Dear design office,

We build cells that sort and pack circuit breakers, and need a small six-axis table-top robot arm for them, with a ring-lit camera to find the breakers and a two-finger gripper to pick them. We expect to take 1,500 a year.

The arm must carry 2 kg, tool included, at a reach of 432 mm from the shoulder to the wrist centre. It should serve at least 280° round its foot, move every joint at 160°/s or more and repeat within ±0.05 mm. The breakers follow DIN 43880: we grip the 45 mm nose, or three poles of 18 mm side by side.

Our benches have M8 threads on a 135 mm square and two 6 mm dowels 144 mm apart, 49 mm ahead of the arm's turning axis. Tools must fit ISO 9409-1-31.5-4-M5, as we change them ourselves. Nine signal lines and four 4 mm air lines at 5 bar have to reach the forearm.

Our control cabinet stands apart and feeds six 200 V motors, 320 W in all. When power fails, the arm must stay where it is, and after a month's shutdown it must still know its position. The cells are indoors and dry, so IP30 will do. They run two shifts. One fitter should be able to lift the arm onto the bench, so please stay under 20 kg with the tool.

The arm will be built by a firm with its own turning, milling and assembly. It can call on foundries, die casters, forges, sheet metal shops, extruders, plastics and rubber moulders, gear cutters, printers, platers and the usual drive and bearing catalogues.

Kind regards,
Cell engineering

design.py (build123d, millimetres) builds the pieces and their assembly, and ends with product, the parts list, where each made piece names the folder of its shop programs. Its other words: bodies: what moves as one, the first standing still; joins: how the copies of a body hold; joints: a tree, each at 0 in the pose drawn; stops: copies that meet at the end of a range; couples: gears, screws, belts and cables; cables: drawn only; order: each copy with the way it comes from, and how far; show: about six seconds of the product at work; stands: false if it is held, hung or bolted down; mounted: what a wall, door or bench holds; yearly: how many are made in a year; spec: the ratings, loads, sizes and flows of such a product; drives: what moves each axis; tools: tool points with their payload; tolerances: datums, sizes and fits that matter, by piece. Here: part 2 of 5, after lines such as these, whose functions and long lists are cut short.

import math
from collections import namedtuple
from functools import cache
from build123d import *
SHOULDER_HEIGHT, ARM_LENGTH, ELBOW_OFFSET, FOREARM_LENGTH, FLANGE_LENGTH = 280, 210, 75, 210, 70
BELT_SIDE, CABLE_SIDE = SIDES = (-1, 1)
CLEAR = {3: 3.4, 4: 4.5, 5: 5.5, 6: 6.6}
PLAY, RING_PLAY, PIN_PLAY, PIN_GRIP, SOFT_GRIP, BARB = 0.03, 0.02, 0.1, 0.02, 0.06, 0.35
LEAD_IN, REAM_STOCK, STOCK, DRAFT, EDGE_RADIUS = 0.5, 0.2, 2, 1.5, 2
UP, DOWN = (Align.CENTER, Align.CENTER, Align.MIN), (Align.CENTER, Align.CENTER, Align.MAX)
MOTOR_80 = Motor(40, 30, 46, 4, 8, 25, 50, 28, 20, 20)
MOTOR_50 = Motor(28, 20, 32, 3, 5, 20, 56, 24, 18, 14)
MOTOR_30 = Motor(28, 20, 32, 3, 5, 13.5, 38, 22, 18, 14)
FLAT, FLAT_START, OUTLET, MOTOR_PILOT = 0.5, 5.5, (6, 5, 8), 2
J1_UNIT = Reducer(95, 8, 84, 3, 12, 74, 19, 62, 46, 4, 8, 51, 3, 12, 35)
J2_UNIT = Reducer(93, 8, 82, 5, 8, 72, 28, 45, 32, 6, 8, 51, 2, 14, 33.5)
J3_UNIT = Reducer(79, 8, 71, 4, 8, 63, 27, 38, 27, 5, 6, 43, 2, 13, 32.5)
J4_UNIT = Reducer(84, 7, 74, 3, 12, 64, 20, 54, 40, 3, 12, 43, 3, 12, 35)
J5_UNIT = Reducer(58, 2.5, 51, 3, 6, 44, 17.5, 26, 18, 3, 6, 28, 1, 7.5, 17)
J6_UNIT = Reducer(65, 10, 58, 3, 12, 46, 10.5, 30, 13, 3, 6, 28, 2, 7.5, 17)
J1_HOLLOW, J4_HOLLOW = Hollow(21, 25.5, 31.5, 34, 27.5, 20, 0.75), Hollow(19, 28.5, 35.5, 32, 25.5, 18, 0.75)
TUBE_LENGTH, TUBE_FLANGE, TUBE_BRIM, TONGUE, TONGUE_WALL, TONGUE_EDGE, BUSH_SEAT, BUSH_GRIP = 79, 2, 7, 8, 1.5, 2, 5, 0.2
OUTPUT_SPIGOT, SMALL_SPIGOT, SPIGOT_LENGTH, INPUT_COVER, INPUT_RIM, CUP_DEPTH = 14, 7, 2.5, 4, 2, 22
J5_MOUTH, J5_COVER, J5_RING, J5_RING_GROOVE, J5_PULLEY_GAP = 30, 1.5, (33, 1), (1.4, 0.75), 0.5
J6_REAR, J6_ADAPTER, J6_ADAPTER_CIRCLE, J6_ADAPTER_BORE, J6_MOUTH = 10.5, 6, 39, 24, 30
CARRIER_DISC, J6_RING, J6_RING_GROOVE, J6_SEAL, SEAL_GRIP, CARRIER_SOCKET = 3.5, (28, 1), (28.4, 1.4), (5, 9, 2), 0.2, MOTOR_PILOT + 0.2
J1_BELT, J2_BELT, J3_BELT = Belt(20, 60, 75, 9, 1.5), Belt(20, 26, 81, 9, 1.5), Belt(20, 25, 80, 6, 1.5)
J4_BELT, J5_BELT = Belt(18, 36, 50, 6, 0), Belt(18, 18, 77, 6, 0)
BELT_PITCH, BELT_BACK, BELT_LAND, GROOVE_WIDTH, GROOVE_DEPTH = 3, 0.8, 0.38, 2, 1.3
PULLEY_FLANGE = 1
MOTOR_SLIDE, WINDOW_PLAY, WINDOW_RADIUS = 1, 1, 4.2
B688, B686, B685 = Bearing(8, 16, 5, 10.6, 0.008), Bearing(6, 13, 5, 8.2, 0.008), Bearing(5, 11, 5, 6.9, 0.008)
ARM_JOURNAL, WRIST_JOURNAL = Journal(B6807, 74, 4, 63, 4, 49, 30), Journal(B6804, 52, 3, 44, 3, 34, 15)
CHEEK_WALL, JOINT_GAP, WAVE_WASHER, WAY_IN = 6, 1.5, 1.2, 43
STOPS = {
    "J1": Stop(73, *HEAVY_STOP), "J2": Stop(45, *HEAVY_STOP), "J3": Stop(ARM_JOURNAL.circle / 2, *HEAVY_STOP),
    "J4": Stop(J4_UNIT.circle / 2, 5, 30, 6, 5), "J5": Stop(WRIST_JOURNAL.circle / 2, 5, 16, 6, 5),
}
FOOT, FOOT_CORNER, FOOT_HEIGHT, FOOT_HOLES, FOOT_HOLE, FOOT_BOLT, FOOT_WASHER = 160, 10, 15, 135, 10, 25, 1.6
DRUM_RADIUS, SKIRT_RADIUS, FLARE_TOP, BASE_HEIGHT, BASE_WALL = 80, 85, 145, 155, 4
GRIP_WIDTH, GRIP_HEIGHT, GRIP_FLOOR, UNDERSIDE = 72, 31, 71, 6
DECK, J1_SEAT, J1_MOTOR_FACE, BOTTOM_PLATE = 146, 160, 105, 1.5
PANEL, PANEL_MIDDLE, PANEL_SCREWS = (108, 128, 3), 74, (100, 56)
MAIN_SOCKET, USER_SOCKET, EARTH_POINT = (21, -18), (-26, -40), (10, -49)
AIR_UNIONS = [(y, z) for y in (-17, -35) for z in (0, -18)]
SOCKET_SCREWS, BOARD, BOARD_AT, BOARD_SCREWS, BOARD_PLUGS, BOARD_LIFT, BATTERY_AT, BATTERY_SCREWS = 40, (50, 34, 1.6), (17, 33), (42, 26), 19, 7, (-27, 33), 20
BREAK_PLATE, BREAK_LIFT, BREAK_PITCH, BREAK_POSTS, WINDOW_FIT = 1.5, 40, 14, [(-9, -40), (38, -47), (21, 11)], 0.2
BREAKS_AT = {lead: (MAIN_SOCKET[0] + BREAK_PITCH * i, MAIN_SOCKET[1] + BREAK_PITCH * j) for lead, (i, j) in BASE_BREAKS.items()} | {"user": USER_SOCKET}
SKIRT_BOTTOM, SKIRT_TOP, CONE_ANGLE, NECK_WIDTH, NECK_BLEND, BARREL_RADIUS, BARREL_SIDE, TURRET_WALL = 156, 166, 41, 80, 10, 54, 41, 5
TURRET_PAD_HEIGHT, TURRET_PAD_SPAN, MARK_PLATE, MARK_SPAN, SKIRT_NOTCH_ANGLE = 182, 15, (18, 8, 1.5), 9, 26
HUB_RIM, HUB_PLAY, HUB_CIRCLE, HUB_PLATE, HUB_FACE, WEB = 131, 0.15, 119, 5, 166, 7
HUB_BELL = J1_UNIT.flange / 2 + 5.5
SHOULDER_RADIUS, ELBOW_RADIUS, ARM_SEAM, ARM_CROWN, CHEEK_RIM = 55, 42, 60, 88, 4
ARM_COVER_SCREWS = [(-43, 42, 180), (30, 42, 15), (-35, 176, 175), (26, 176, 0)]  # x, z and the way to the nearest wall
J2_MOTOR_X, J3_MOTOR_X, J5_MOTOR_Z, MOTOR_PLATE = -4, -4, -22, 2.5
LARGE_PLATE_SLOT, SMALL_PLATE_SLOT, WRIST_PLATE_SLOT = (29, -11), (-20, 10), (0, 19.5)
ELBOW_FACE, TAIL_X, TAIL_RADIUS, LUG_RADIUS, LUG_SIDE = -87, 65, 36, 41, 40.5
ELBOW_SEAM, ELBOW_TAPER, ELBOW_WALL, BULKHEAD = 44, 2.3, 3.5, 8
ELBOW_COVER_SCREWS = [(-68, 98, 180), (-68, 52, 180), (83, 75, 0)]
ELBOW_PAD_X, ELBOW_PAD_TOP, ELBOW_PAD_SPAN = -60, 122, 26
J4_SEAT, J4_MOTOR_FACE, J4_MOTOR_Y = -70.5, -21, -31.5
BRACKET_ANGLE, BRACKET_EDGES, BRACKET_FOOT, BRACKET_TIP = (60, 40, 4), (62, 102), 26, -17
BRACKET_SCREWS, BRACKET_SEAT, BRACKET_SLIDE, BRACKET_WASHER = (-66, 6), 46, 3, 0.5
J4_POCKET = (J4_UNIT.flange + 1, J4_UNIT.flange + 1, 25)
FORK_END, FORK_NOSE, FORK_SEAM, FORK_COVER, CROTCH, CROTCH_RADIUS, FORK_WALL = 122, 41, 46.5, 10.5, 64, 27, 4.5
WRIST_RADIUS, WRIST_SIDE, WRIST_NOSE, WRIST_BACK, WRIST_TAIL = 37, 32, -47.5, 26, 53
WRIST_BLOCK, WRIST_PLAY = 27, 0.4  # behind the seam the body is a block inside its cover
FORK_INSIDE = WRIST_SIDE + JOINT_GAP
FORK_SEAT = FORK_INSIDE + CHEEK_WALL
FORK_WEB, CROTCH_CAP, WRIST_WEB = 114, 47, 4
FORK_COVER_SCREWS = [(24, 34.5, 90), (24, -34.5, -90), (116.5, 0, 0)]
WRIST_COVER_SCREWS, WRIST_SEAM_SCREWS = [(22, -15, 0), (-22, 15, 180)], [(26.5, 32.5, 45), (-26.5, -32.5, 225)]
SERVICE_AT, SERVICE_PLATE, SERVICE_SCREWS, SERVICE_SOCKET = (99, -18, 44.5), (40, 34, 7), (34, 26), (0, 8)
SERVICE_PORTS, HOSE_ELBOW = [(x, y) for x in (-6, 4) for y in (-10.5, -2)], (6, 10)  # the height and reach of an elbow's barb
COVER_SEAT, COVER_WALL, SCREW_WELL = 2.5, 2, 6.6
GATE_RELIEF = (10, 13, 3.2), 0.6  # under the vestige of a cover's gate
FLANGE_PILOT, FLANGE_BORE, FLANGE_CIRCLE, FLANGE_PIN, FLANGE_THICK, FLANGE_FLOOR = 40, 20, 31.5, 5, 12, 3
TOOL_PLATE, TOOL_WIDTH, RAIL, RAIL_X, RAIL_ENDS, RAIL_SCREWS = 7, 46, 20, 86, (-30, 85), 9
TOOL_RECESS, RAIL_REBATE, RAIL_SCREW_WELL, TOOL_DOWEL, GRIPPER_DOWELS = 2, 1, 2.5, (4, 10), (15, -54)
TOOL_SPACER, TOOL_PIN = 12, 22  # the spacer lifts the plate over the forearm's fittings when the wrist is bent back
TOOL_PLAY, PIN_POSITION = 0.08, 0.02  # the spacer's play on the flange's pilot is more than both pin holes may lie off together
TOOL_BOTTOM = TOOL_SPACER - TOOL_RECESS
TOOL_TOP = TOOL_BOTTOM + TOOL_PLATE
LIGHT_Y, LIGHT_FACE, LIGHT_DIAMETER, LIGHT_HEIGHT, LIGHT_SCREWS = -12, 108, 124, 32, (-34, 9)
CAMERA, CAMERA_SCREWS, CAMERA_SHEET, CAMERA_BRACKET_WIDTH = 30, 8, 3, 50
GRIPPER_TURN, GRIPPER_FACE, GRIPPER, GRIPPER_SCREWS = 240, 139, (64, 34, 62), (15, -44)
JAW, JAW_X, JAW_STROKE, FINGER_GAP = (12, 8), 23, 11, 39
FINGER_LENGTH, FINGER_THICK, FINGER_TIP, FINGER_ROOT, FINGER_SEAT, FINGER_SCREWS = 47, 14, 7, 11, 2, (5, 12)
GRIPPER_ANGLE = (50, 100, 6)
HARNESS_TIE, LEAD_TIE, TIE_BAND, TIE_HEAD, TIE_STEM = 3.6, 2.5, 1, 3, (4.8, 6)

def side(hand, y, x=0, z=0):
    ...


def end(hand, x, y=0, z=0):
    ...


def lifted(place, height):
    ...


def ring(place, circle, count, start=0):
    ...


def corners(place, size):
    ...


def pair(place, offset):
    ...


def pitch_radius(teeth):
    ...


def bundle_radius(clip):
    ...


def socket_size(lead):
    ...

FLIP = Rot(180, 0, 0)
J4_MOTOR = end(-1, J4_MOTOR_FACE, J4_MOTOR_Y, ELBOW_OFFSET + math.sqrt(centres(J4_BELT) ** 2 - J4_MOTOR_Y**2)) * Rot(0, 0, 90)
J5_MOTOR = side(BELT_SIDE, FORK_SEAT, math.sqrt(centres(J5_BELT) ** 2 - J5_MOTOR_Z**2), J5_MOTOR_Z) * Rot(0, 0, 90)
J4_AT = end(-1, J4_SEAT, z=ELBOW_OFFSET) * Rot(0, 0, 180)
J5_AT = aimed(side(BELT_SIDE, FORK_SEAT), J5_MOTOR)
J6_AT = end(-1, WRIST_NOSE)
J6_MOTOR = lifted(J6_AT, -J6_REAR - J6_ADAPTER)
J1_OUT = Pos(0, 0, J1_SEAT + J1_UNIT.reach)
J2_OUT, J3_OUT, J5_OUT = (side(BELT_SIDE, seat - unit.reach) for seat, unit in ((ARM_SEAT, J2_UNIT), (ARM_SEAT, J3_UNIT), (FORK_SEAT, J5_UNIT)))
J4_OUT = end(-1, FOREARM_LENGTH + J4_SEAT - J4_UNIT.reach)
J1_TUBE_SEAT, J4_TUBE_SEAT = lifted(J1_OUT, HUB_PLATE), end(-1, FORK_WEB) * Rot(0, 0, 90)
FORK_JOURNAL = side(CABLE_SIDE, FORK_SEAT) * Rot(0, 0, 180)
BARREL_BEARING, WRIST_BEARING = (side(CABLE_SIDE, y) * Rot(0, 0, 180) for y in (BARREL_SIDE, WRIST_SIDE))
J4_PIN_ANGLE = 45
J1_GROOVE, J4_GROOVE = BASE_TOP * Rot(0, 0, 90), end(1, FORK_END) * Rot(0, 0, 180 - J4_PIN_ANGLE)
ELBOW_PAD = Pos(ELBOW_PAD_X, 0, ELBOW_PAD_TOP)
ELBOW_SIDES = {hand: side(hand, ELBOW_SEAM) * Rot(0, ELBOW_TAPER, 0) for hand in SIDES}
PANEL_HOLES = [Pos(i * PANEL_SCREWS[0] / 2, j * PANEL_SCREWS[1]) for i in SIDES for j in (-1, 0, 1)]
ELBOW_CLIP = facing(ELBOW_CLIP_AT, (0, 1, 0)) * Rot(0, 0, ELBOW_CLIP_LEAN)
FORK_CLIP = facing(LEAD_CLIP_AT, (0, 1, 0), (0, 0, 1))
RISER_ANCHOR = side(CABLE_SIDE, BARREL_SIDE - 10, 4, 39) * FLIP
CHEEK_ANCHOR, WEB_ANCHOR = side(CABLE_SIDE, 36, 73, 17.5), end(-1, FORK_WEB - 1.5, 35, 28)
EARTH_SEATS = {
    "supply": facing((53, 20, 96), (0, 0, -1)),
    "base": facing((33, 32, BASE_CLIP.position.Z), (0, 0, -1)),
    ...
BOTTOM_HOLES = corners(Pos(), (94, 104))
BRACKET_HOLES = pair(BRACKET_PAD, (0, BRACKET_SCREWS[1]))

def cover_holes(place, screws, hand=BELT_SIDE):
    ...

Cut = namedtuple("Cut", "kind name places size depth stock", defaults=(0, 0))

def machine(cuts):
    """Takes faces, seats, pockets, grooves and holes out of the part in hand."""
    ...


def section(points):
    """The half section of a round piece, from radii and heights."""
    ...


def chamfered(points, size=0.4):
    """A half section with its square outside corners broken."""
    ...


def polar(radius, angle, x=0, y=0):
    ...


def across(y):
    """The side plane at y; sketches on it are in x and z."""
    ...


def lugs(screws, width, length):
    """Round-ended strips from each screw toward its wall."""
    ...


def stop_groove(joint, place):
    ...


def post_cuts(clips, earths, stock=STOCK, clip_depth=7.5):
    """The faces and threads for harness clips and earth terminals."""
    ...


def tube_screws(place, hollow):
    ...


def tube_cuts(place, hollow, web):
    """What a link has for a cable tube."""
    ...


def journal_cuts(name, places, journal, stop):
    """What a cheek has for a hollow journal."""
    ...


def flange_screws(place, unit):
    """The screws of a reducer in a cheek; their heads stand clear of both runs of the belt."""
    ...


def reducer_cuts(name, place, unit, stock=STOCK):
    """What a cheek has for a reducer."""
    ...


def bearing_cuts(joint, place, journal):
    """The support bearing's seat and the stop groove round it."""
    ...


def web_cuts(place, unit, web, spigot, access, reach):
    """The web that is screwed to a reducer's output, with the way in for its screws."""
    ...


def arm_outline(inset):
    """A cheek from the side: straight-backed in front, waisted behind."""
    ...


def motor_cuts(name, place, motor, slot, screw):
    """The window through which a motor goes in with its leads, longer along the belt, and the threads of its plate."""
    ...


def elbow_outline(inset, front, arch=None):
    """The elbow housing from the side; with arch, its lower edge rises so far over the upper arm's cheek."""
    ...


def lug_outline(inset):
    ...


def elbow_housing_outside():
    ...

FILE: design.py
@cache
def elbow_housing_room():
    web = -J3_OUT.position.Y
    with BuildPart() as room:
        loft([across(y) * elbow_outline(inset + ELBOW_WALL, J4_SEAT + BULKHEAD + 1.5, 7) for y, inset in ((-56, 4.5), (0, 0), (56, 4.5))])
        extrude(Plane.XZ * lugs(ELBOW_COVER_SCREWS[2:], 8, 20), 60, both=True, mode=Mode.SUBTRACT)
        for (x, y, z), width, depth in ((ELBOW_CLIP.position, 11, 7), (EARTH_SEATS["elbow"].position, 8, 12)):  # posts of the harness clip and the earth screw
            extrude(across(y + STOCK) * lugs([(x, z, 90)], width, 26), depth + STOCK, dir=(0, -1, 0), mode=Mode.SUBTRACT)
        extrude(across(WEB + 1.5 - web) * lug_outline(ELBOW_WALL), BARREL_SIDE - 11.5 + web - WEB, dir=(0, 1, 0))
        with Locations(side(CABLE_SIDE, BARREL_SIDE - 11)):
            Cylinder(WAY_IN / 2 - STOCK, 26, align=UP)
        with Locations(side(BELT_SIDE, web + 1.5)):  # the J3 reducer's room
            Cylinder(LUG_RADIUS - 5, 31, align=UP)
        with BuildSketch(Plane(lifted(J4_AT, STOCK))):  # the J4 reducer's room
            RectangleRounded(*[size - 3 for size in J4_POCKET[:2]], J4_POCKET[2] - 1.5)
        extrude(amount=24)
        with Locations(J4_AT):
            Cylinder(J4_UNIT.body / 2 - STOCK, 24)
    return room.part


ELBOW_HOUSING_CUTS = [
    Cut("face", "front face", [end(-1, ELBOW_FACE, z=ELBOW_OFFSET)], (104, 96), 0, STOCK),
    Cut("pocket", "J4 reducer face", [J4_AT], J4_POCKET, 0, J4_SEAT - ELBOW_FACE),
    Cut("seat", "J4 reducer bore", [J4_AT], J4_UNIT.body, BULKHEAD + 2),
    Cut("tap", "J4 reducer threads", ring(J4_AT, J4_UNIT.circle, J4_UNIT.screws), 3, BULKHEAD + 3),
    Cut("ream", "stop pin hole", ring(J4_AT, J4_UNIT.circle, 1, J4_PIN_ANGLE), STOPS["J4"].pin - PIN_GRIP, BULKHEAD + 2.5),
    Cut("recess", "output face", [J3_OUT], J3_UNIT.body + 3, 0, STOCK),
    Cut("pocket", "motor bracket seat", [side(BELT_SIDE, BRACKET_SEAT, J4_SEAT, ELBOW_OFFSET)], (26, BRACKET_FOOT + 2 * BRACKET_SLIDE + 3, 3.2), 0, STOCK + 1.5),
    Cut("tap", "motor bracket threads", BRACKET_HOLES, 3, 8.5),
    Cut("recess", "bearing face", [BARREL_BEARING], 2 * LUG_RADIUS, 0, STOCK),
    *web_cuts(J3_OUT, J3_UNIT, WEB, OUTPUT_SPIGOT, WAY_IN, 56),
    *bearing_cuts("J3", BARREL_BEARING, ARM_JOURNAL),
    Cut("drill", "tie hole", [lifted(RISER_ANCHOR, RISER_ANCHOR.position.Y - BARREL_SIDE) * FLIP], TIE_STEM[0], 11),
    *post_cuts([ELBOW_CLIP], ["elbow"], clip_depth=9),
    Cut("face", "accessory pad", [ELBOW_PAD], (18, 44), 0, 1.5),
    Cut("tap", "accessory threads", pair(ELBOW_PAD, (0, ELBOW_PAD_SPAN / 2)), 4, 9),
    *[Cut("face", "cover face", [ELBOW_SIDES[hand] * Pos(7, -hand * ELBOW_OFFSET)], (196, 90), 0, STOCK + 0.1) for hand in SIDES],
    Cut("pocket", "relief for the covers' gates", [ELBOW_SIDES[hand] * Pos(ELBOW_FACE, -hand * ELBOW_OFFSET) for hand in SIDES], *GATE_RELIEF),
    *[Cut("tap", "cover threads", cover_holes(ELBOW_SIDES[hand], ELBOW_COVER_SCREWS, hand), 3, 7) for hand in SIDES],
]


@cache
def make_elbow_housing():
    with BuildPart() as elbow:
        add(elbow_housing_outside())
        add(elbow_housing_room(), mode=Mode.SUBTRACT)
        machine(ELBOW_HOUSING_CUTS)
    return elbow.part


def fork_outline(inset, rear):
    nose = FORK_NOSE - inset
    with BuildSketch() as outline:
        with BuildLine():
            CenterArc((0, 0), nose, 94, 172)
            for hand in SIDES:
                TangentArc(polar(nose, hand * 94), (rear, hand * (45.5 - inset)), tangent=polar(1, hand * 4))
            Line((rear, inset - 45.5), (rear, 45.5 - inset))
        make_face()
    return outline.sketch


@cache
def forearm_fork_outside():
    with BuildPart() as fork:
        loft([across(y) * fork_outline(inset, FORK_END + STOCK) for y, inset in ((-FORK_SEAM - STOCK, 2.8), (0, 0), (FORK_SEAM + STOCK, 2.8))])
        with BuildSketch(Plane(Pos(*SERVICE_AT) * Rot(DRAFT, 0, 0)).offset(STOCK)):
            RectangleRounded(SERVICE_PLATE[0] + 1, SERVICE_PLATE[1] + 4, 3)
        extrude(amount=-5)
        with BuildSketch():
            RectangleRounded(2 * CROTCH, 2 * FORK_INSIDE, CROTCH_RADIUS)
            Rectangle(CROTCH, 2 * FORK_INSIDE, align=(Align.MAX, Align.CENTER))
        extrude(amount=50, both=True, mode=Mode.SUBTRACT)
        crotch = fork.edges().filter_by(lambda edge: all(v.X < CROTCH + 1 and abs(v.Y) < FORK_INSIDE + 1 for v in edge.vertices()))
        fillet(crotch.filter_by(GeomType.LINE, reverse=True), EDGE_RADIUS)
    return fork.part


@cache
def forearm_fork_room():
    floor = FORK_SEAT + 1.5
    with BuildPart() as room:
        loft([across(y) * fork_outline(inset + FORK_WALL, FORK_WEB - 1.5) for y, inset in ((-54, 3.2), (0, 0), (54, 3.2))])
        with BuildSketch():  # the crotch and the floors of both cheeks
            RectangleRounded(2 * (CROTCH + FORK_WALL), 2 * floor, CROTCH_RADIUS)
            Rectangle(CROTCH, 2 * floor, align=(Align.MAX, Align.CENTER))
            with Locations((0, -floor)):
                Rectangle(FORK_END, floor - FORK_INSIDE, align=(Align.MIN, Align.MIN))
        extrude(amount=50, both=True, mode=Mode.SUBTRACT)
        extrude(Plane.XZ * lugs(FORK_COVER_SCREWS[:2], 8, 8), 60, both=True, mode=Mode.SUBTRACT)
        extrude(lifted(EARTH_SEATS["forearm"], STOCK) * lugs([(0, 0, 90)], 9, 12), -14, mode=Mode.SUBTRACT)
        extrude(CHEEK_ANCHOR * lugs([(0, 0, 180)], 10, 18), -10, mode=Mode.SUBTRACT)
        with Locations(lifted(FORK_CLIP, 1.5)):
            Cone(6.5, 6, 4, align=DOWN, mode=Mode.SUBTRACT)
    return room.part


FOREARM_FORK_CUTS = [
    *[Cut("face", "cover face", [side(hand, FORK_SEAM, 42)], (168, 90), 0, STOCK) for hand in SIDES[::-1]],
    *journal_cuts("journal", [FORK_JOURNAL], WRIST_JOURNAL, STOPS["J5"]),
    *post_cuts([FORK_CLIP], ["forearm"], clip_depth=10.5),
    Cut("drill", "tie holes", [CHEEK_ANCHOR, end(1, FORK_END, WEB_ANCHOR.position.Y, WEB_ANCHOR.position.Z)], TIE_STEM[0], 11),
    *reducer_cuts("J5", J5_AT, J5_UNIT),
    Cut("pocket", "motor plate face", [J5_MOTOR], (31, 52.5, 5.5), 0, STOCK),
    *motor_cuts("J5", J5_MOTOR, MOTOR_30, WRIST_PLATE_SLOT, 3),
    *[Cut("tap", "cover threads", cover_holes(side(hand, FORK_SEAM), FORK_COVER_SCREWS), 3, 7) for hand in SIDES],
    Cut("pocket", "relief for the covers' gates", [side(hand, FORK_SEAM) * Pos(FORK_END, FORK_NOSE / 2) for hand in SIDES], *GATE_RELIEF),
    Cut("face", "rear face", [end(1, FORK_END)], (100, 94), 0, STOCK),
    Cut("seat", "J4 output register", [end(1, FORK_END)], J4_UNIT.output, SPIGOT_LENGTH),
    *tube_cuts(J4_TUBE_SEAT * Pos(0, 0, FORK_WEB - J4_OUT.position.X) * FLIP, J4_HOLLOW, 7),
    Cut("drill", "J4 output screw holes", ring(J4_OUT * FLIP, J4_UNIT.output_circle, J4_UNIT.output_screws), CLEAR[3], 8),
    stop_groove("J4", J4_GROOVE),
    Cut("spot", "screw face and way in", [end(-1, FORK_WEB)], CROTCH_CAP, 0, FORK_WEB - CROTCH + 8),
    Cut("face", "service pad", [Pos(*SERVICE_AT)], (100, 100), 0, STOCK + 0.5),
    Cut("pocket", "service window", [Pos(*SERVICE_AT)], (26, 30, 4.2), 7),
    Cut("tap", "service plate threads", corners(Pos(*SERVICE_AT), SERVICE_SCREWS), 3, 6),
]


@cache
def make_forearm_fork():
    with BuildPart() as fork:
        add(forearm_fork_outside())
        add(forearm_fork_room(), mode=Mode.SUBTRACT)
        machine(FOREARM_FORK_CUTS)
    return fork.part


@cache
def wrist_body_outside():
    with BuildPart() as wrist:
        with BuildSketch(Plane.XZ) as outline:
            with BuildLine():
                drum = CenterArc((0, 0), WRIST_RADIUS, 87, 186)
                block = [(STOCK + 0.4, WRIST_BLOCK + STOCK), (WRIST_BACK + STOCK, WRIST_BLOCK + STOCK)]
                Polyline(drum @ 0, *block, *[(x, -z) for x, z in block[::-1]], drum @ 1)
            make_face()
            fillet(outline.vertices().group_by(Axis.X)[1], EDGE_RADIUS)
        extrude(amount=WRIST_SIDE + STOCK, both=True)
        with Locations(lifted(J6_AT, STOCK)):
            Cylinder(J6_UNIT.flange / 2, 40, align=DOWN)
    return wrist.part


@cache
def wrist_body_room():
    with BuildPart() as room:
        with BuildSketch(Plane.YZ):  # the J6 motor with its leads and ties
            RectangleRounded(MOTOR_30.frame + 5, MOTOR_30.frame + 12, 5)
            with Locations((MOTOR_30.frame / 2, 0)):
                RectangleRounded(15, 24, 3)
        extrude(amount=60, both=True)
        with Locations(lifted(J6_MOTOR, -2)):
            Cylinder(J6_UNIT.body / 2 - 1.5, 31, align=UP)
    return room.part


WRIST_BODY_CUTS = [
    *[Cut("face", "side", [side(hand, WRIST_SIDE, -11)], (82, 78), 0, STOCK) for hand in SIDES],
    Cut("recess", "output face", [J5_OUT], J5_UNIT.body + 2, 0, WRIST_SIDE + J5_OUT.position.Y),
    *web_cuts(J5_OUT, J5_UNIT, WRIST_WEB, SMALL_SPIGOT, 28, 50),
    *bearing_cuts("J5", WRIST_BEARING, WRIST_JOURNAL),
    Cut("face", "back", [end(1, WRIST_BACK)], (70, 60), 0, STOCK),
    Cut("pocket", "cover face", pair(end(1, 0), (0, WRIST_BLOCK + 7)), (2 * WRIST_SIDE + 18, 14, 6.5), 0, WRIST_BACK),
    *[Cut("tap", "cover threads", cover_holes(end(1, x), screws), 3, 6.5) for x, screws in ((WRIST_BACK, WRIST_COVER_SCREWS), (0, WRIST_SEAM_SCREWS))],
    Cut("pocket", "relief for the cover's gate", [end(1, 0, z=WRIST_RADIUS) * Rot(0, 0, 90)], *GATE_RELIEF),
    Cut("face", "nose", [J6_AT], (68, 68), 0, STOCK),
    Cut("seat", "J6 reducer bore", [J6_AT], J6_UNIT.body, J6_REAR + J6_ADAPTER + 4),
    Cut("tap", "J6 reducer threads", ring(J6_AT, J6_UNIT.circle, J6_UNIT.screws), 3, 7.5),
]


@cache
def make_wrist_body():
    with BuildPart() as wrist:
        add(wrist_body_outside())
        add(wrist_body_room(), mode=Mode.SUBTRACT)
        machine(WRIST_BODY_CUTS)
    return wrist.part


# ---- Moulded covers: the rim lies on z = 0; each has its outside and the room under it


def with_wells(skin, room, screws, open_sided, height=30):
    """Sinks the screw wells into a cover's outside, and takes their bosses and ribs out of its room."""
    with BuildPart() as outside:
        add(skin)
        for screw in screws:
            with Locations((*screw[:2], COVER_SEAT)):
                Cone(CLEAR[3] / 2, CLEAR[3] / 2 + 0.05, COVER_SEAT, align=DOWN, mode=Mode.SUBTRACT)
                if not open_sided:
                    Cone(SCREW_WELL / 2, SCREW_WELL / 2 + 0.8, 30, align=UP, mode=Mode.SUBTRACT)
            if open_sided:
                extrude(Plane.XY.offset(COVER_SEAT) * lugs([screw], SCREW_WELL, 12), height, taper=-DRAFT, mode=Mode.SUBTRACT)
    with BuildPart() as inside:
        add(room)
        for screw in screws:
            if open_sided:
                extrude(lugs([screw], SCREW_WELL + 2 * COVER_WALL, 12), height, taper=-DRAFT, mode=Mode.SUBTRACT)
            else:
                with Locations(screw[:2]):
                    Cone(SCREW_WELL / 2 + 1.2, SCREW_WELL / 2 + 2, 30, align=UP, mode=Mode.SUBTRACT)
                extrude(Plane.XY.offset(1) * lugs([screw], 1.2, 20), 29, taper=-0.6, mode=Mode.SUBTRACT)
    return outside.part, inside.part


def crown(height, x, y, radius_x, radius_y):
    """All that lies under a doubly curved face with its summit at x, y."""
    reach_x, reach_y = 120, 220
    with BuildPart() as dome:
        for step in (-reach_y, 0, reach_y):
            top = height - step**2 / (2 * radius_y)
            edge = top - reach_x**2 / (2 * radius_x)
            with BuildSketch(across(y + step)):
                with BuildLine():
                    ThreePointArc((x - reach_x, edge), (x, top), (x + reach_x, edge))
                    Polyline((x + reach_x, edge), (x + reach_x, -60), (x - reach_x, -60), (x - reach_x, edge))
                make_face()
        loft()
    return dome.part


def arm_cover_body(wall):
    with BuildPart() as body:
        loft([Plane.XY.offset(z) * arm_outline(1.05 * wall + 0.33 * z) for z in (-wall / 2, 30)], ruled=True)
        add(crown(ARM_CROWN - ARM_SEAM - wall, -4, 45, 320, 1150), mode=Mode.INTERSECT)
        fillet(body.faces().sort_by(Axis.Z)[-1].edges(), 4 - wall)
    return body.part


@cache
def arm_cover_forms(hand):
    forms = with_wells(arm_cover_body(0), arm_cover_body(COVER_WALL), ARM_COVER_SCREWS, False)
    return forms if hand == BELT_SIDE else tuple(form.mirror(Plane.XZ) for form in forms)


def elbow_cover_body(wall):
    with BuildPart() as body:
        loft([Plane.XY.offset(z) * elbow_outline(2.9 + 1.15 * wall + 0.62 * z, ELBOW_FACE + wall + 0.08 * z, 2.5 + 1.1 * wall + 0.3 * z) for z in (-wall / 2, 13)], ruled=True)
        add(crown(11.5 - wall, -8, ELBOW_OFFSET, 1500, 700), mode=Mode.INTERSECT)
    return body.part


@cache
def elbow_cover_forms(hand):
    forms = with_wells(elbow_cover_body(0), elbow_cover_body(COVER_WALL), ELBOW_COVER_SCREWS, False)
    return forms if hand == BELT_SIDE else tuple(form.mirror(Plane.XZ) for form in forms)


def fork_cover_body(wall):
    rows = ((-wall / 2, 2.7 + 0.95 * wall), (FORK_COVER / 2 - 0.6 * wall, 5.4 + 0.8 * wall), (FORK_COVER - wall, 11 + 0.3 * wall))
    with BuildPart() as body:
        loft([Plane.XY.offset(z) * fork_outline(inset, FORK_END - wall - 0.05 * z) for z, inset in rows])
    return body.part


@cache
def fork_cover_forms():
    return with_wells(fork_cover_body(0), fork_cover_body(COVER_WALL), FORK_COVER_SCREWS, True)


def wrist_cover_body(wall):
    """It flows from the drum's seam to the tail, and is drawn about the body's back."""
    rows = ((-wall / 4, WRIST_SIDE, WRIST_RADIUS, 2.5), (18, 31, 34.5, 4), (36, 29.5, 28.5, 7), (WRIST_TAIL - wall, 26, 19, 10))
    with BuildPart() as body:
        for x, width, height, radius in rows:
            with BuildSketch(Plane.XY.offset(x - WRIST_BACK)):
                RectangleRounded(2 * (width - wall), 2 * (height - wall), radius - wall)
        loft()
        fillet(body.faces().sort_by(Axis.Z)[-1].edges(), 7 - wall)
    return body.part


@cache
def wrist_cover_forms():
    forms = with_wells(wrist_cover_body(0), wrist_cover_body(COVER_WALL), WRIST_COVER_SCREWS, True)
    outside, room = with_wells(*[Pos(0, 0, WRIST_BACK) * form for form in forms], WRIST_SEAM_SCREWS, True, WRIST_TAIL)
    with BuildPart() as inside:
        add(room)
        with BuildSketch(Plane.XY.offset(WRIST_BACK)):  # the sides are open for the body's block
            Rectangle(4 * WRIST_SIDE, 2 * (WRIST_BLOCK + WRIST_PLAY))
        extrude(amount=-WRIST_BACK - 1, taper=-1)
    return outside, inside.part


def cover(forms):
    with BuildPart() as shell:
        add(forms[0])
        add(forms[1], mode=Mode.SUBTRACT)
    return shell.part


def make_arm_belt_cover():
    return cover(arm_cover_forms(BELT_SIDE))


def make_arm_cable_cover():
    return cover(arm_cover_forms(CABLE_SIDE))


def make_elbow_motor_cover():
    return cover(elbow_cover_forms(BELT_SIDE))


def make_elbow_cable_cover():
    return cover(elbow_cover_forms(CABLE_SIDE))


@cache
def make_fork_cover():
    return cover(fork_cover_forms())


def make_wrist_cover():
    return cover(wrist_cover_forms())




def turned(profile, cuts=()):
    with BuildPart() as piece:
        revolve(section(profile), Axis.Z)
        machine(cuts)
    return piece.part


def level(z):
    return Pos(0, 0, z)


HUB_DROP = J1_SEAT + J1_UNIT.reach - HUB_FACE
TURRET_HUB = chamfered([
    (J1_HOLLOW.tube / 2, 0), (J1_UNIT.output / 2, 0), (J1_UNIT.output / 2, -SPIGOT_LENGTH), (J1_UNIT.body / 2 + 1.5, -SPIGOT_LENGTH), (HUB_BELL - 4, -8), (HUB_BELL - 4, -HUB_DROP - HUB_PLATE),
    ((HUB_RIM - HUB_PLAY) / 2, -HUB_DROP - HUB_PLATE), ((HUB_RIM - HUB_PLAY) / 2, -HUB_DROP), (HUB_BELL, -HUB_DROP), (HUB_BELL, -6), (40, HUB_PLATE), (J1_HOLLOW.tube / 2, HUB_PLATE),
])
TURRET_HUB_CUTS = [
    Cut("drill", "output screw holes", ring(level(HUB_PLATE), J1_UNIT.output_circle, J1_UNIT.output_screws), CLEAR[J1_UNIT.output_screw], HUB_PLATE + 1),
    Cut("drill", "turret screw holes", ring(level(-HUB_DROP), HUB_CIRCLE, 6), CLEAR[5], HUB_PLATE + 1),
    Cut("tap", "cable tube threads", tube_screws(level(HUB_PLATE), J1_HOLLOW), 3, HUB_PLATE + 1.5),
    Cut("tap", "earth thread", [J1_OUT.inverse() * EARTH_SEATS["turret"]], 4, HUB_PLATE + SPIGOT_LENGTH + 2),
]


def make_turret_hub():
    return turned(TURRET_HUB, TURRET_HUB_CUTS)


def journal_profile(journal, grinding=0):
    bearing, seat = journal.bearing, -CHEEK_WALL - JOINT_GAP
    return chamfered([
        (journal.bore / 2, seat - bearing.width), ((bearing.bore + bearing.grip) / 2 + grinding, seat - bearing.width), ((bearing.bore + bearing.grip) / 2 + grinding, seat), (bearing.shoulder / 2 - 0.2, seat), (bearing.shoulder / 2 - 0.2, -CHEEK_WALL),
        ((journal.spigot - PLAY) / 2, -CHEEK_WALL), ((journal.spigot - PLAY) / 2, 0), (journal.flange / 2, 0), (journal.flange / 2, journal.thick), (journal.bore / 2 + 1.5, journal.thick), (journal.bore / 2, journal.thick - 1.5),
    ])


def journal_holes(journal, stop):
    top = level(journal.thick)
    return [
        Cut("drill", "screw holes", ring(top, journal.circle, 4, 45), CLEAR[journal.screw], journal.thick + 1),
        Cut("ream", "stop pin hole", ring(top, journal.circle, 1), stop.pin + PIN_PLAY, journal.thick + 1),
    ]


def make_arm_journal():
    return turned(journal_profile(ARM_JOURNAL), journal_holes(ARM_JOURNAL, STOPS["J3"]))


def make_wrist_journal():
    return turned(journal_profile(WRIST_JOURNAL), journal_holes(WRIST_JOURNAL, STOPS["J5"]))


def cover_spigot(unit):
    return unit.teeth + 6


def input_cover_profile(unit):
    spigot, seat, step = (cover_spigot(unit) - PLAY) / 2, (B688.outside + PIN_GRIP) / 2, unit.circle / 2 - unit.screw - 0.5
    return chamfered([(seat, -2), (spigot, -2), (spigot, 0), (unit.flange / 2, 0), (unit.flange / 2, INPUT_RIM), (step, INPUT_RIM), (step, INPUT_COVER), (7, INPUT_COVER), (7, B688.width - 2), (seat, B688.width - 2)], 0.3)


def input_cover_holes(unit):
    return [Cut("drill", "screw holes", flange_screws(level(INPUT_RIM), unit), CLEAR[unit.screw], INPUT_RIM + 1)]


def make_j2_input_cover():
    return turned(input_cover_profile(J2_UNIT), input_cover_holes(J2_UNIT))


def make_j3_input_cover():
    return turned(input_cover_profile(J3_UNIT), input_cover_holes(J3_UNIT))


WAVE_BORE, PILOT_END, INPUT_COLLAR, INPUT_END = 6, -CUP_DEPTH - B685.width, -2, 13.5


def input_shaft_profile(grinding=0):
    pilot, wave, seat = (B685.bore + B685.grip) / 2 + grinding, (WAVE_BORE - PLAY) / 2, (B688.bore + B688.grip) / 2 + grinding
    return chamfered([(0, PILOT_END), (pilot, PILOT_END), (pilot, -CUP_DEPTH), (wave, -CUP_DEPTH), (wave, -4), (5, -4), (5, INPUT_COLLAR), (seat, INPUT_COLLAR), (seat, INPUT_END), (0, INPUT_END)], 0.25)

INPUT_SHAFT_CUTS = [
    Cut("pocket", "wave generator flat", [end(1, WAVE_BORE / 2 - FLAT + 0.1, z=-14.5)], (16, 17, 3.2), 0, FLAT),
    Cut("pocket", "pulley flat", [end(1, B688.bore / 2 - FLAT, z=9.5)], (16, 9, 3.2), 0, FLAT + 0.1),
]


def make_input_shaft():
    return turned(input_shaft_profile(), INPUT_SHAFT_CUTS)


# The J5 input shaft runs in a 685 in the reducer's output and a 686 in the cover, whose boss reaches into the dished wave generator.
# Heights count from the unit's seat
J5_BOSS, J5_LIP, J5_LIP_BORE, J5_COLLAR, J5_FLAT, J5_FLAT_RUNOUT = 16, 1, 11.4, 1, 9, 0.5
J5_COVER_TOP, J5_PILOT_TOP, J5_SHAFT_END = J5_UNIT.thick + J5_COVER, J5_UNIT.disc - J5_UNIT.reach, MOTOR_30.shaft_length
J5_PILOT, J5_BEARING, J5_PULLEY = J5_PILOT_TOP - B685.width, J5_COVER_TOP - J5_LIP - B686.width, J5_COVER_TOP + J5_PULLEY_GAP
J5_WAVE_TOP = J5_BEARING - J5_COLLAR
J5_INPUT_COVER_CUTS = [Cut("drill", "screw holes", flange_screws(level(J5_COVER_TOP), J5_UNIT), CLEAR[J5_UNIT.screw], J5_COVER + 1)]


def j5_input_cover_profile():
    seat, spigot, rim, lip = (B686.outside + RING_PLAY) / 2, (J5_MOUTH - PLAY) / 2, J5_UNIT.flange / 2, J5_COVER_TOP - J5_LIP
    return chamfered([
        (seat, J5_BEARING), (J5_BOSS / 2, J5_BEARING), (J5_BOSS / 2, 0), (spigot, 0), (spigot, J5_UNIT.thick), (rim, J5_UNIT.thick),
        (rim, J5_COVER_TOP), (J5_LIP_BORE / 2, J5_COVER_TOP), (J5_LIP_BORE / 2, lip), (seat, lip),
    ], 0.3)


def make_j5_input_cover():
    return turned(j5_input_cover_profile(), J5_INPUT_COVER_CUTS)


def j5_input_shaft_profile(grinding=0):
    pilot, seat = ((bearing.bore + bearing.grip) / 2 + grinding for bearing in (B685, B686))
    wave, collar, stub = (WAVE_BORE - PLAY) / 2, B686.shoulder / 2 - 0.2, (MOTOR_30.shaft - RING_PLAY) / 2
    return chamfered([
        (0, J5_PILOT), (pilot, J5_PILOT), (pilot, J5_PILOT_TOP), (wave, J5_PILOT_TOP), (wave, J5_WAVE_TOP), (collar, J5_WAVE_TOP),
        (collar, J5_BEARING), (seat, J5_BEARING), (seat, J5_PULLEY), (stub, J5_PULLEY), (stub, J5_SHAFT_END), (0, J5_SHAFT_END),
    ], 0.3)


J5_INPUT_SHAFT_CUTS = [
    Cut("pocket", "wave generator flat", [end(1, WAVE_BORE / 2 - FLAT + 0.1, z=J5_WAVE_TOP - J5_FLAT_RUNOUT - J5_FLAT / 2)], (16, J5_FLAT, 3.2), 0, FLAT),
    Cut("pocket", "pulley flat", [end(1, MOTOR_30.shaft / 2 - FLAT, z=FLAT_START + J5_FLAT / 2)], (16, J5_FLAT, 3.2), 0, FLAT + 0.1),
]


def make_j5_input_shaft():
    return turned(j5_input_shaft_profile(), J5_INPUT_SHAFT_CUTS)


def tooth_gaps(teeth):
    with BuildSketch() as gaps:
        with PolarLocations(pitch_radius(teeth) - BELT_LAND - GROOVE_DEPTH + GROOVE_WIDTH / 2 + 1, teeth):
            SlotCenterToCenter(2, GROOVE_WIDTH)
    return gaps.sketch


def hollow_pulley_length(belt):
    return 4 * round((belt.width + 2) / 4)


def hollow_pulley_profile(hollow, belt):
    tip, top = pitch_radius(belt.reducer) - BELT_LAND, hollow_pulley_length(belt)
    return chamfered([(hollow.bore / 2, 0), (hollow.hub / 2, 0), (hollow.hub / 2, -4), (tip + 2.2, -4), (tip + 2.2, PULLEY_FLANGE), (tip, PULLEY_FLANGE), (tip, top), (hollow.bore / 2, top)], 0.3)


def hollow_pulley_cuts(hollow, belt):
    top = hollow_pulley_length(belt)
    return [
        Cut("drill", "screw holes", ring(level(top), hollow.circle, 6), 3.2, top + 0.2),
        Cut("teeth", "belt teeth", [level(top)], belt.reducer, belt.width + 1),
    ]


def make_j1_hollow_pulley():
    return turned(hollow_pulley_profile(J1_HOLLOW, J1_BELT), hollow_pulley_cuts(J1_HOLLOW, J1_BELT))


def make_j4_hollow_pulley():
    return turned(hollow_pulley_profile(J4_HOLLOW, J4_BELT), hollow_pulley_cuts(J4_HOLLOW, J4_BELT))


def motor_holes(place, motor):
    return ring(place, motor.circle, 2, 135)


J6_MOTOR_ADAPTER = chamfered([(J6_ADAPTER_BORE / 2, 0), (22.5, 0), (22.5, J6_ADAPTER), (J6_ADAPTER_BORE / 2, J6_ADAPTER)])
J6_MOTOR_ADAPTER_CUTS = [
    Cut("drill", "reducer screw holes", ring(level(J6_ADAPTER), J6_ADAPTER_CIRCLE, 2, 90), CLEAR[3], J6_ADAPTER + 1),
    Cut("drill", "motor screw holes", motor_holes(level(J6_ADAPTER), MOTOR_30), CLEAR[3], J6_ADAPTER + 1),
    Cut("spot", "motor screw wells", motor_holes(level(J6_ADAPTER), MOTOR_30), 6, 3.2),
]


def make_j6_motor_adapter():
    return turned(J6_MOTOR_ADAPTER, J6_MOTOR_ADAPTER_CUTS)


# The carrier centres the motor's pilot in the reducer's mouth, and leaves the screw wells outside the grease room
CARRIER_TOP, SEAL_FLOOR, J6_RING_HEIGHT = J6_ADAPTER + CARRIER_DISC, CARRIER_SOCKET + J6_SEAL[2], J6_ADAPTER + CARRIER_DISC / 2
J6_SEAL_CARRIER = chamfered([
    ((MOTOR_30.pilot + RING_PLAY) / 2, 0), (J6_ADAPTER_BORE / 2 - 0.25, 0), (J6_ADAPTER_BORE / 2 - 0.25, J6_ADAPTER), ((J6_MOUTH - PLAY) / 2, J6_ADAPTER), ((J6_MOUTH - PLAY) / 2, CARRIER_TOP),
    (7, CARRIER_TOP), (7, FLAT_START - 0.4), (3.5, FLAT_START - 0.4), (3.5, SEAL_FLOOR), (J6_SEAL[1] / 2, SEAL_FLOOR), (J6_SEAL[1] / 2, CARRIER_SOCKET), ((MOTOR_30.pilot + RING_PLAY) / 2, CARRIER_SOCKET),
], 0.25)


def make_j6_seal_carrier():
    root, width = J6_RING_GROOVE
    return turned(J6_SEAL_CARRIER, [Cut("rim", "O-ring groove", [level(J6_RING_HEIGHT + width / 2)], (root, J6_MOUTH + 1), width)])


def tool_flange_profile(pilot=FLANGE_PILOT, bore=FLANGE_BORE):
    """The pilot is h8, the bore and the pin hole H7."""
    return chamfered([(SMALL_SPIGOT / 2, -FLANGE_THICK), (pilot / 2, -FLANGE_THICK), (pilot / 2, 0), (bore / 2, 0), (bore / 2, FLANGE_FLOOR - FLANGE_THICK), (SMALL_SPIGOT / 2, FLANGE_FLOOR - FLANGE_THICK)])


TOOL_FLANGE_CUTS = [
    Cut("tap", "tool threads", ring(Pos(), FLANGE_CIRCLE, 4, 45), 5, 8),
    Cut("ream", "tool pin hole", ring(Pos(), FLANGE_CIRCLE, 1), FLANGE_PIN, 7),
    Cut("drill", "output screw holes", ring(level(FLANGE_FLOOR - FLANGE_THICK), J6_UNIT.output_circle, J6_UNIT.output_screws), CLEAR[3], FLANGE_FLOOR + 1),
]


def make_tool_flange():
    return turned(tool_flange_profile(), TOOL_FLANGE_CUTS)


# The spacer takes the flange's pilot and repeats it for the tool plate; its pin stands out of both faces.
TOOL_SPACER_PROFILE = chamfered([
    (FLANGE_BORE / 2, 0), ((FLANGE_PILOT + TOOL_PLAY) / 2, 0), ((FLANGE_PILOT + TOOL_PLAY) / 2, -TOOL_RECESS), (TOOL_WIDTH / 2 - 1, -TOOL_RECESS),
    (TOOL_WIDTH / 2 - 1, TOOL_BOTTOM - 1), ((FLANGE_PILOT - RING_PLAY) / 2, TOOL_BOTTOM - 1), ((FLANGE_PILOT - RING_PLAY) / 2, TOOL_SPACER), (FLANGE_BORE / 2, TOOL_SPACER),
])
TOOL_SPACER_CUTS = [
    Cut("drill", "flange screw holes", ring(level(TOOL_SPACER), FLANGE_CIRCLE, 4, 45), CLEAR[5], TOOL_SPACER + 0.5),
    Cut("ream", "pin hole", ring(level(TOOL_SPACER), FLANGE_CIRCLE, 1), FLANGE_PIN - PIN_GRIP, TOOL_SPACER + 0.5),
]


def make_tool_spacer():
    return turned(TOOL_SPACER_PROFILE, TOOL_SPACER_CUTS)


def sleeve(bore, outside, length):
    with BuildPart() as piece:
        Cylinder(outside / 2, length, align=UP)
        Hole(bore / 2)
    return piece.part


def tongue_radius(hollow):
    return hollow.tube / 2 - hollow.wall + TONGUE_WALL


def tongue_shift(hollow, clip):
    """How far the tie draws the bundle off the tube's axis, against the tongue."""
    return hollow.tube / 2 - hollow.wall - bundle_radius(clip)


def cable_tube_profile(hollow):
    """Its flange holds it square inside the fast shaft, and the harness is tied to the tongue above."""
    bore, tube, brim, tongue, top = hollow.tube / 2 - hollow.wall, (hollow.tube - PLAY) / 2, hollow.tube / 2 + TUBE_BRIM, tongue_radius(hollow), TUBE_FLANGE + TONGUE
    return chamfered([(bore, -TUBE_LENGTH), (tube, -TUBE_LENGTH), (tube, 0), (brim, 0), (brim, TUBE_FLANGE), (tongue, TUBE_FLANGE), (tongue, top), (bore + 0.8, top), (bore, top - 2)], 0.25)


def cable_tube_cuts(hollow):
    return [
        Cut("pocket", "open side of the tongue", [Pos(TONGUE_EDGE - 10, 0, TUBE_FLANGE + TONGUE)], (20, 36, 4.2), TONGUE - 2.5),
        Cut("drill", "screw holes", tube_screws(level(TUBE_FLANGE), hollow), CLEAR[3], TUBE_FLANGE + 0.5),
    ]


def make_j1_cable_tube():
    return turned(cable_tube_profile(J1_HOLLOW), cable_tube_cuts(J1_HOLLOW))


def make_j4_cable_tube():
    return turned(cable_tube_profile(J4_HOLLOW), cable_tube_cuts(J4_HOLLOW))


# ---- Sheet metal


def sheet(blank, thickness, cuts=()):
    with BuildPart() as piece:
        extrude(blank, thickness)
        machine(cuts)
    return piece.part


def motor_plate_blank(motor, slot, screw):
    """A motor's plate; its two slots lie along the belt."""
    with BuildSketch() as blank:
        RectangleRounded(motor.frame, motor.frame, 3)
        SlotCenterToCenter(2 * math.hypot(*slot), 2 * screw + 3.5, rotation=math.degrees(math.atan2(slot[1], slot[0])))
        Circle(motor.pilot / 2 + 0.15, mode=Mode.SUBTRACT)
        with Locations(*motor_holes(Pos(), motor)):
            Circle(1.3 * motor.screw)
            Circle(CLEAR[motor.screw] / 2, mode=Mode.SUBTRACT)
        with Locations(*pair(Pos(), slot)):
            SlotCenterToCenter(2 * MOTOR_SLIDE, CLEAR[screw], rotation=90, mode=Mode.SUBTRACT)
    return blank.sketch


def make_large_motor_plate():
    return sheet(motor_plate_blank(MOTOR_80, LARGE_PLATE_SLOT, 5), MOTOR_PLATE)


def make_j3_motor_plate():
    return sheet(motor_plate_blank(MOTOR_50, SMALL_PLATE_SLOT, 3), MOTOR_PLATE)


def make_j5_motor_plate():
    return sheet(motor_plate_blank(MOTOR_30, WRIST_PLATE_SLOT, 3), MOTOR_PLATE)


def bent_strip(points, thickness):
    """The edge of a strip that is bent, one thickness inside, along a middle line."""
    with BuildSketch() as edge:
        with BuildLine():
            FilletPolyline(*points, radius=1.5 * thickness)
        trace(line_width=thickness)
    return edge.sketch


def rear_panel_blank():
    with BuildSketch() as blank:
        RectangleRounded(*PANEL[:2], 5)
        for places, diameter in (
            (PANEL_HOLES + pair(Pos(*BATTERY_AT), (0, BATTERY_SCREWS / 2)), CLEAR[3]),
            (BREAK_POSTS, CLEAR[3]),
            (corners(Pos(*BOARD_AT), BOARD_SCREWS), 4.2),
            ([MAIN_SOCKET], 35),
            ([USER_SOCKET], 12.3),
            (AIR_UNIONS, 10.3),
        ):
            with Locations(*places):
                Circle(diameter / 2, mode=Mode.SUBTRACT)
    return blank.sketch


REAR_PANEL_THREADS = [
    Cut("tap", "socket threads", corners(Pos(*MAIN_SOCKET, PANEL[2]), (SOCKET_SCREWS, SOCKET_SCREWS)), 3, PANEL[2] + 1.5),
    Cut("tap", "earth thread", [Pos(*EARTH_POINT, PANEL[2])], 4, PANEL[2] + 2),
]


def make_rear_panel():
    return sheet(rear_panel_blank(), PANEL[2], REAR_PANEL_THREADS)


def connector_plate_blank():
    """A window for each socket, and an ear for two of the three standoffs"""
    _, low, high = BREAK_POSTS
    with BuildSketch() as blank:
        with Locations(MAIN_SOCKET):
            RectangleRounded(2 * BREAK_PITCH + 18, 2 * BREAK_PITCH + 16, 3)
        with Locations((USER_SOCKET[0] - 10, USER_SOCKET[1])):
            RectangleRounded(MAIN_SOCKET[0] - USER_SOCKET[0], 14, 3, align=(Align.MIN, Align.CENTER))
        add(lugs([(*low, 90), (*high, -90)], 9, 10))
        with Locations(*BREAK_POSTS):
            Circle(CLEAR[3] / 2, mode=Mode.SUBTRACT)
        for lead, at in BREAKS_AT.items():
            with Locations(at):
                Rectangle(*[size + WINDOW_FIT for size in socket_size(lead)], mode=Mode.SUBTRACT)
    return blank.sketch


def make_connector_plate():
    return sheet(connector_plate_blank(), BREAK_PLATE)


def zero_mark_blank():
    with BuildSketch() as blank:
        SlotOverall(*MARK_PLATE[:2])
        with Locations(*pair(Pos(), (MARK_SPAN / 2, 0))):
            Circle(CLEAR[3] / 2, mode=Mode.SUBTRACT)
    return blank.sketch


def make_zero_mark_plate():
    return sheet(zero_mark_blank(), MARK_PLATE[2])


def bottom_plate_blank():
    with BuildSketch() as blank:
        Circle(DRUM_RADIUS - 4)
        Rectangle(FOOT, 2 * GRIP_FLOOR - 2, mode=Mode.INTERSECT)
        with Locations(*BOTTOM_HOLES):
            Circle(CLEAR[3] / 2, mode=Mode.SUBTRACT)
    return blank.sketch


def make_bottom_plate():
    return sheet(bottom_plate_blank(), BOTTOM_PLATE)


def make_battery_board():
    with BuildPart() as board:
        Box(*BOARD, align=UP)
        with Locations(*corners(Pos(), BOARD_SCREWS)):
            Hole(1.6)
    return board.part


# ---- Milled and sawn pieces

# The J4 motor's aluminium angle lies flat on the bulkhead, which takes the motor's heat, and slides upward in its slots to tension the belt
BRACKET_BACK, BRACKET_END = -BRACKET_SEAT - BRACKET_ANGLE[2], J4_MOTOR_FACE - BRACKET_ANGLE[0]
J4_BRACKET_CUTS = [
    Cut("pocket", "slots", [lifted(place, BRACKET_ANGLE[2]) for place in BRACKET_HOLES], (CLEAR[3] + 0.1, CLEAR[3] + 2 * BRACKET_SLIDE, CLEAR[3] / 2), BRACKET_ANGLE[2] + 0.5),
    Cut("pocket", "notch for the cover's boss", [side(BELT_SIDE, -BRACKET_BACK, BRACKET_END + 8, ELBOW_OFFSET + BRACKET_FOOT)], (30, BRACKET_FOOT, 4.2), BRACKET_ANGLE[2] + 0.5),
    Cut("pocket", "end of the short leg", [end(1, J4_MOTOR_FACE, BRACKET_TIP + 5, sum(BRACKET_EDGES) / 2)], (10, 52, 4.2), BRACKET_ANGLE[2] + 0.5),
    Cut("recess", "motor pilot", [J4_MOTOR * FLIP], MOTOR_50.pilot + 0.1, BRACKET_ANGLE[2] + 0.5),
    Cut("drill", "motor screw holes", [place * FLIP for place in motor_holes(J4_MOTOR, MOTOR_50)], CLEAR[3], BRACKET_ANGLE[2] + 0.5),
]


def j4_bracket_angle():
    long, short, wall = BRACKET_ANGLE
    with BuildPart() as angle:
        with BuildSketch(Plane.XY.offset(BRACKET_EDGES[0])):
            with Locations((J4_MOTOR_FACE, BRACKET_BACK)):
                Polygon((0, 0), (0, short), (-wall, short), (-wall, wall), (-long, wall), (-long, 0), align=None)
        extrude(amount=BRACKET_EDGES[1] - BRACKET_EDGES[0])
    return angle.part


def make_j4_motor_bracket():
    with BuildPart() as bracket:
        add(j4_bracket_angle())
        machine(J4_BRACKET_CUTS)
    return bracket.part


SERVICE_TOP = level(SERVICE_PLATE[2])
SERVICE_PLATE_CUTS = [
    Cut("pocket", "socket window", [SERVICE_TOP * Pos(*SERVICE_SOCKET)], (20, 8, 2.5), SERVICE_PLATE[2] + 0.5),
    Cut("tap", "air ports", [SERVICE_TOP * Pos(*port) for port in SERVICE_PORTS], 5, SERVICE_PLATE[2] + 2),
    Cut("drill", "screw holes", corners(SERVICE_TOP, SERVICE_SCREWS), CLEAR[3], SERVICE_PLATE[2] + 1),
]


def service_plate_blank():
    with BuildSketch() as blank:
        RectangleRounded(*SERVICE_PLATE[:2], 3)
    return blank.sketch


def make_service_plate():
    return sheet(service_plate_blank(), SERVICE_PLATE[2], SERVICE_PLATE_CUTS)


TOOL_PLATE_CUTS = [
    Cut("drill", "flange screw holes", ring(level(TOOL_PLATE), FLANGE_CIRCLE, 4, 45), CLEAR[5], TOOL_PLATE + 1),
    Cut("ream", "flange pin hole", ring(level(TOOL_PLATE), FLANGE_CIRCLE, 1), FLANGE_PIN + PLAY, TOOL_PLATE + 1),
    Cut("ream", "bracket dowel holes", ring(level(TOOL_PLATE), FLANGE_CIRCLE, 2, 90), TOOL_DOWEL[0] - PIN_GRIP, TOOL_PLATE + 1),
    Cut("pocket", "rail rebate", [Pos(RAIL_X + 2, 0, TOOL_PLATE)], (RAIL + 4, TOOL_WIDTH + 16, 6.5), RAIL_REBATE),
    Cut("drill", "rail screw holes", pair(Pos(RAIL_X, 0, TOOL_PLATE), (0, RAIL_SCREWS)), CLEAR[4], TOOL_PLATE + 1),
    Cut("spot", "rail screw wells", pair(Pos(RAIL_X, 0) * FLIP, (0, RAIL_SCREWS)), 8, RAIL_SCREW_WELL),
    Cut("seat", "register for the 40 h8 pilot", [FLIP], FLANGE_PILOT + RING_PLAY, TOOL_RECESS),
]


def tool_plate_blank():
    with BuildSketch() as blank:
        with Locations((-TOOL_WIDTH / 2, 0)):
            RectangleRounded(RAIL_X + (RAIL + TOOL_WIDTH) / 2, TOOL_WIDTH, 6, align=(Align.MIN, Align.CENTER))
    return blank.sketch


def make_tool_plate():
    return sheet(tool_plate_blank(), TOOL_PLATE, TOOL_PLATE_CUTS)


# A finger lies on the outer face of its jaw, x = 0, in a groove that centres it, and is cranked to its gripping face.
FINGER_FACE = FINGER_GAP / 2 - (JAW_X - JAW_STROKE + JAW[0] / 2)
FINGER_CUTS = [
    Cut("pocket", "jaw groove", [end(-1, -FINGER_SEAT, 10, FINGER_THICK / 2)], (34, JAW[1] + 0.05, 3.2), FINGER_SEAT),
    Cut("drill", "jaw screw holes", [end(-1, -FINGER_SEAT, y, FINGER_THICK / 2) for y in FINGER_SCREWS], CLEAR[3], FINGER_SEAT + FINGER_ROOT + 1),
]


def finger_blank():
    back = FINGER_FACE + FINGER_TIP
    with BuildSketch() as blank:
        Polygon((-FINGER_SEAT, 1), (FINGER_ROOT, 1), (FINGER_ROOT, 17), (back, 25), (back, FINGER_LENGTH), (FINGER_FACE, FINGER_LENGTH), (FINGER_FACE, 25), (-FINGER_SEAT, 17), align=None)
        fillet(blank.vertices().filter_by(lambda v: 16 < v.Y < 26), 8)
        fillet(blank.vertices().filter_by(lambda v: not 2 < v.Y < 40), 1)
    return blank.sketch


def make_finger():
    return sheet(finger_blank(), FINGER_THICK, FINGER_CUTS)


def rail_outline():
    """20 mm profile with four 6 mm slots."""
    half = RAIL / 2
    flank = [(2.5, 4), (5.5, 7), (5.5, half - 1.8), (3.1, half - 1.8), (3.1, half), (half - 1, half)]
    quarter = flank[::-1] + [(-x, y) for x, y in flank]
    return [(x * c - y * s, x * s + y * c) for c, s in ((1, 0), (0, 1), (-1, 0), (0, -1)) for x, y in quarter]


RAIL_BORE = 4.2


def make_camera_rail():
    with BuildPart() as rail:
        with BuildSketch(across(RAIL_ENDS[1])):
            Polygon(*rail_outline(), align=None)
            Circle(RAIL_BORE / 2, mode=Mode.SUBTRACT)
        extrude(amount=RAIL_ENDS[1] - RAIL_ENDS[0])
    return rail.part


ANGLE_HEEL = 27
GRIPPER_BRACKET_CUTS = [
    Cut("drill", "flange screw holes", ring(FLIP, FLANGE_CIRCLE, 4, GRIPPER_TURN - 45), CLEAR[5], GRIPPER_ANGLE[2]),
    Cut("ream", "plate dowel holes", ring(FLIP, FLANGE_CIRCLE, 2, GRIPPER_TURN - 90), TOOL_DOWEL[0] + PLAY, GRIPPER_ANGLE[2]),
    Cut("drill", "gripper screw holes", pair(side(-1, ANGLE_HEEL, z=GRIPPER_FACE + GRIPPER_SCREWS[1] - TOOL_TOP), (GRIPPER_SCREWS[0], 0)), CLEAR[5], GRIPPER_ANGLE[2] + 1),
    Cut("ream", "gripper dowel holes", pair(side(1, GRIPPER_ANGLE[2] - ANGLE_HEEL, z=GRIPPER_FACE + GRIPPER_DOWELS[1] - TOOL_TOP), (GRIPPER_DOWELS[0], 0)), TOOL_DOWEL[0] - PIN_GRIP, GRIPPER_ANGLE[2]),
]


def make_gripper_bracket():
    foot, leg, wall = GRIPPER_ANGLE
    with BuildPart() as bracket:
        with BuildSketch(Plane.YZ):
            with Locations((-ANGLE_HEEL, 0)):
                Polygon((0, 0), (foot, 0), (foot, wall), (wall, wall), (wall, leg), (0, leg), align=None)
        extrude(amount=TOOL_WIDTH / 2, both=True)
        machine(GRIPPER_BRACKET_CUTS)
    return bracket.part


# The camera bracket, camera and light are drawn about the middle of the lit face.
RAIL_TOP, CAMERA_MIDDLE = TOOL_TOP - RAIL_REBATE + RAIL - LIGHT_FACE, -LIGHT_HEIGHT - 2 - CAMERA / 2
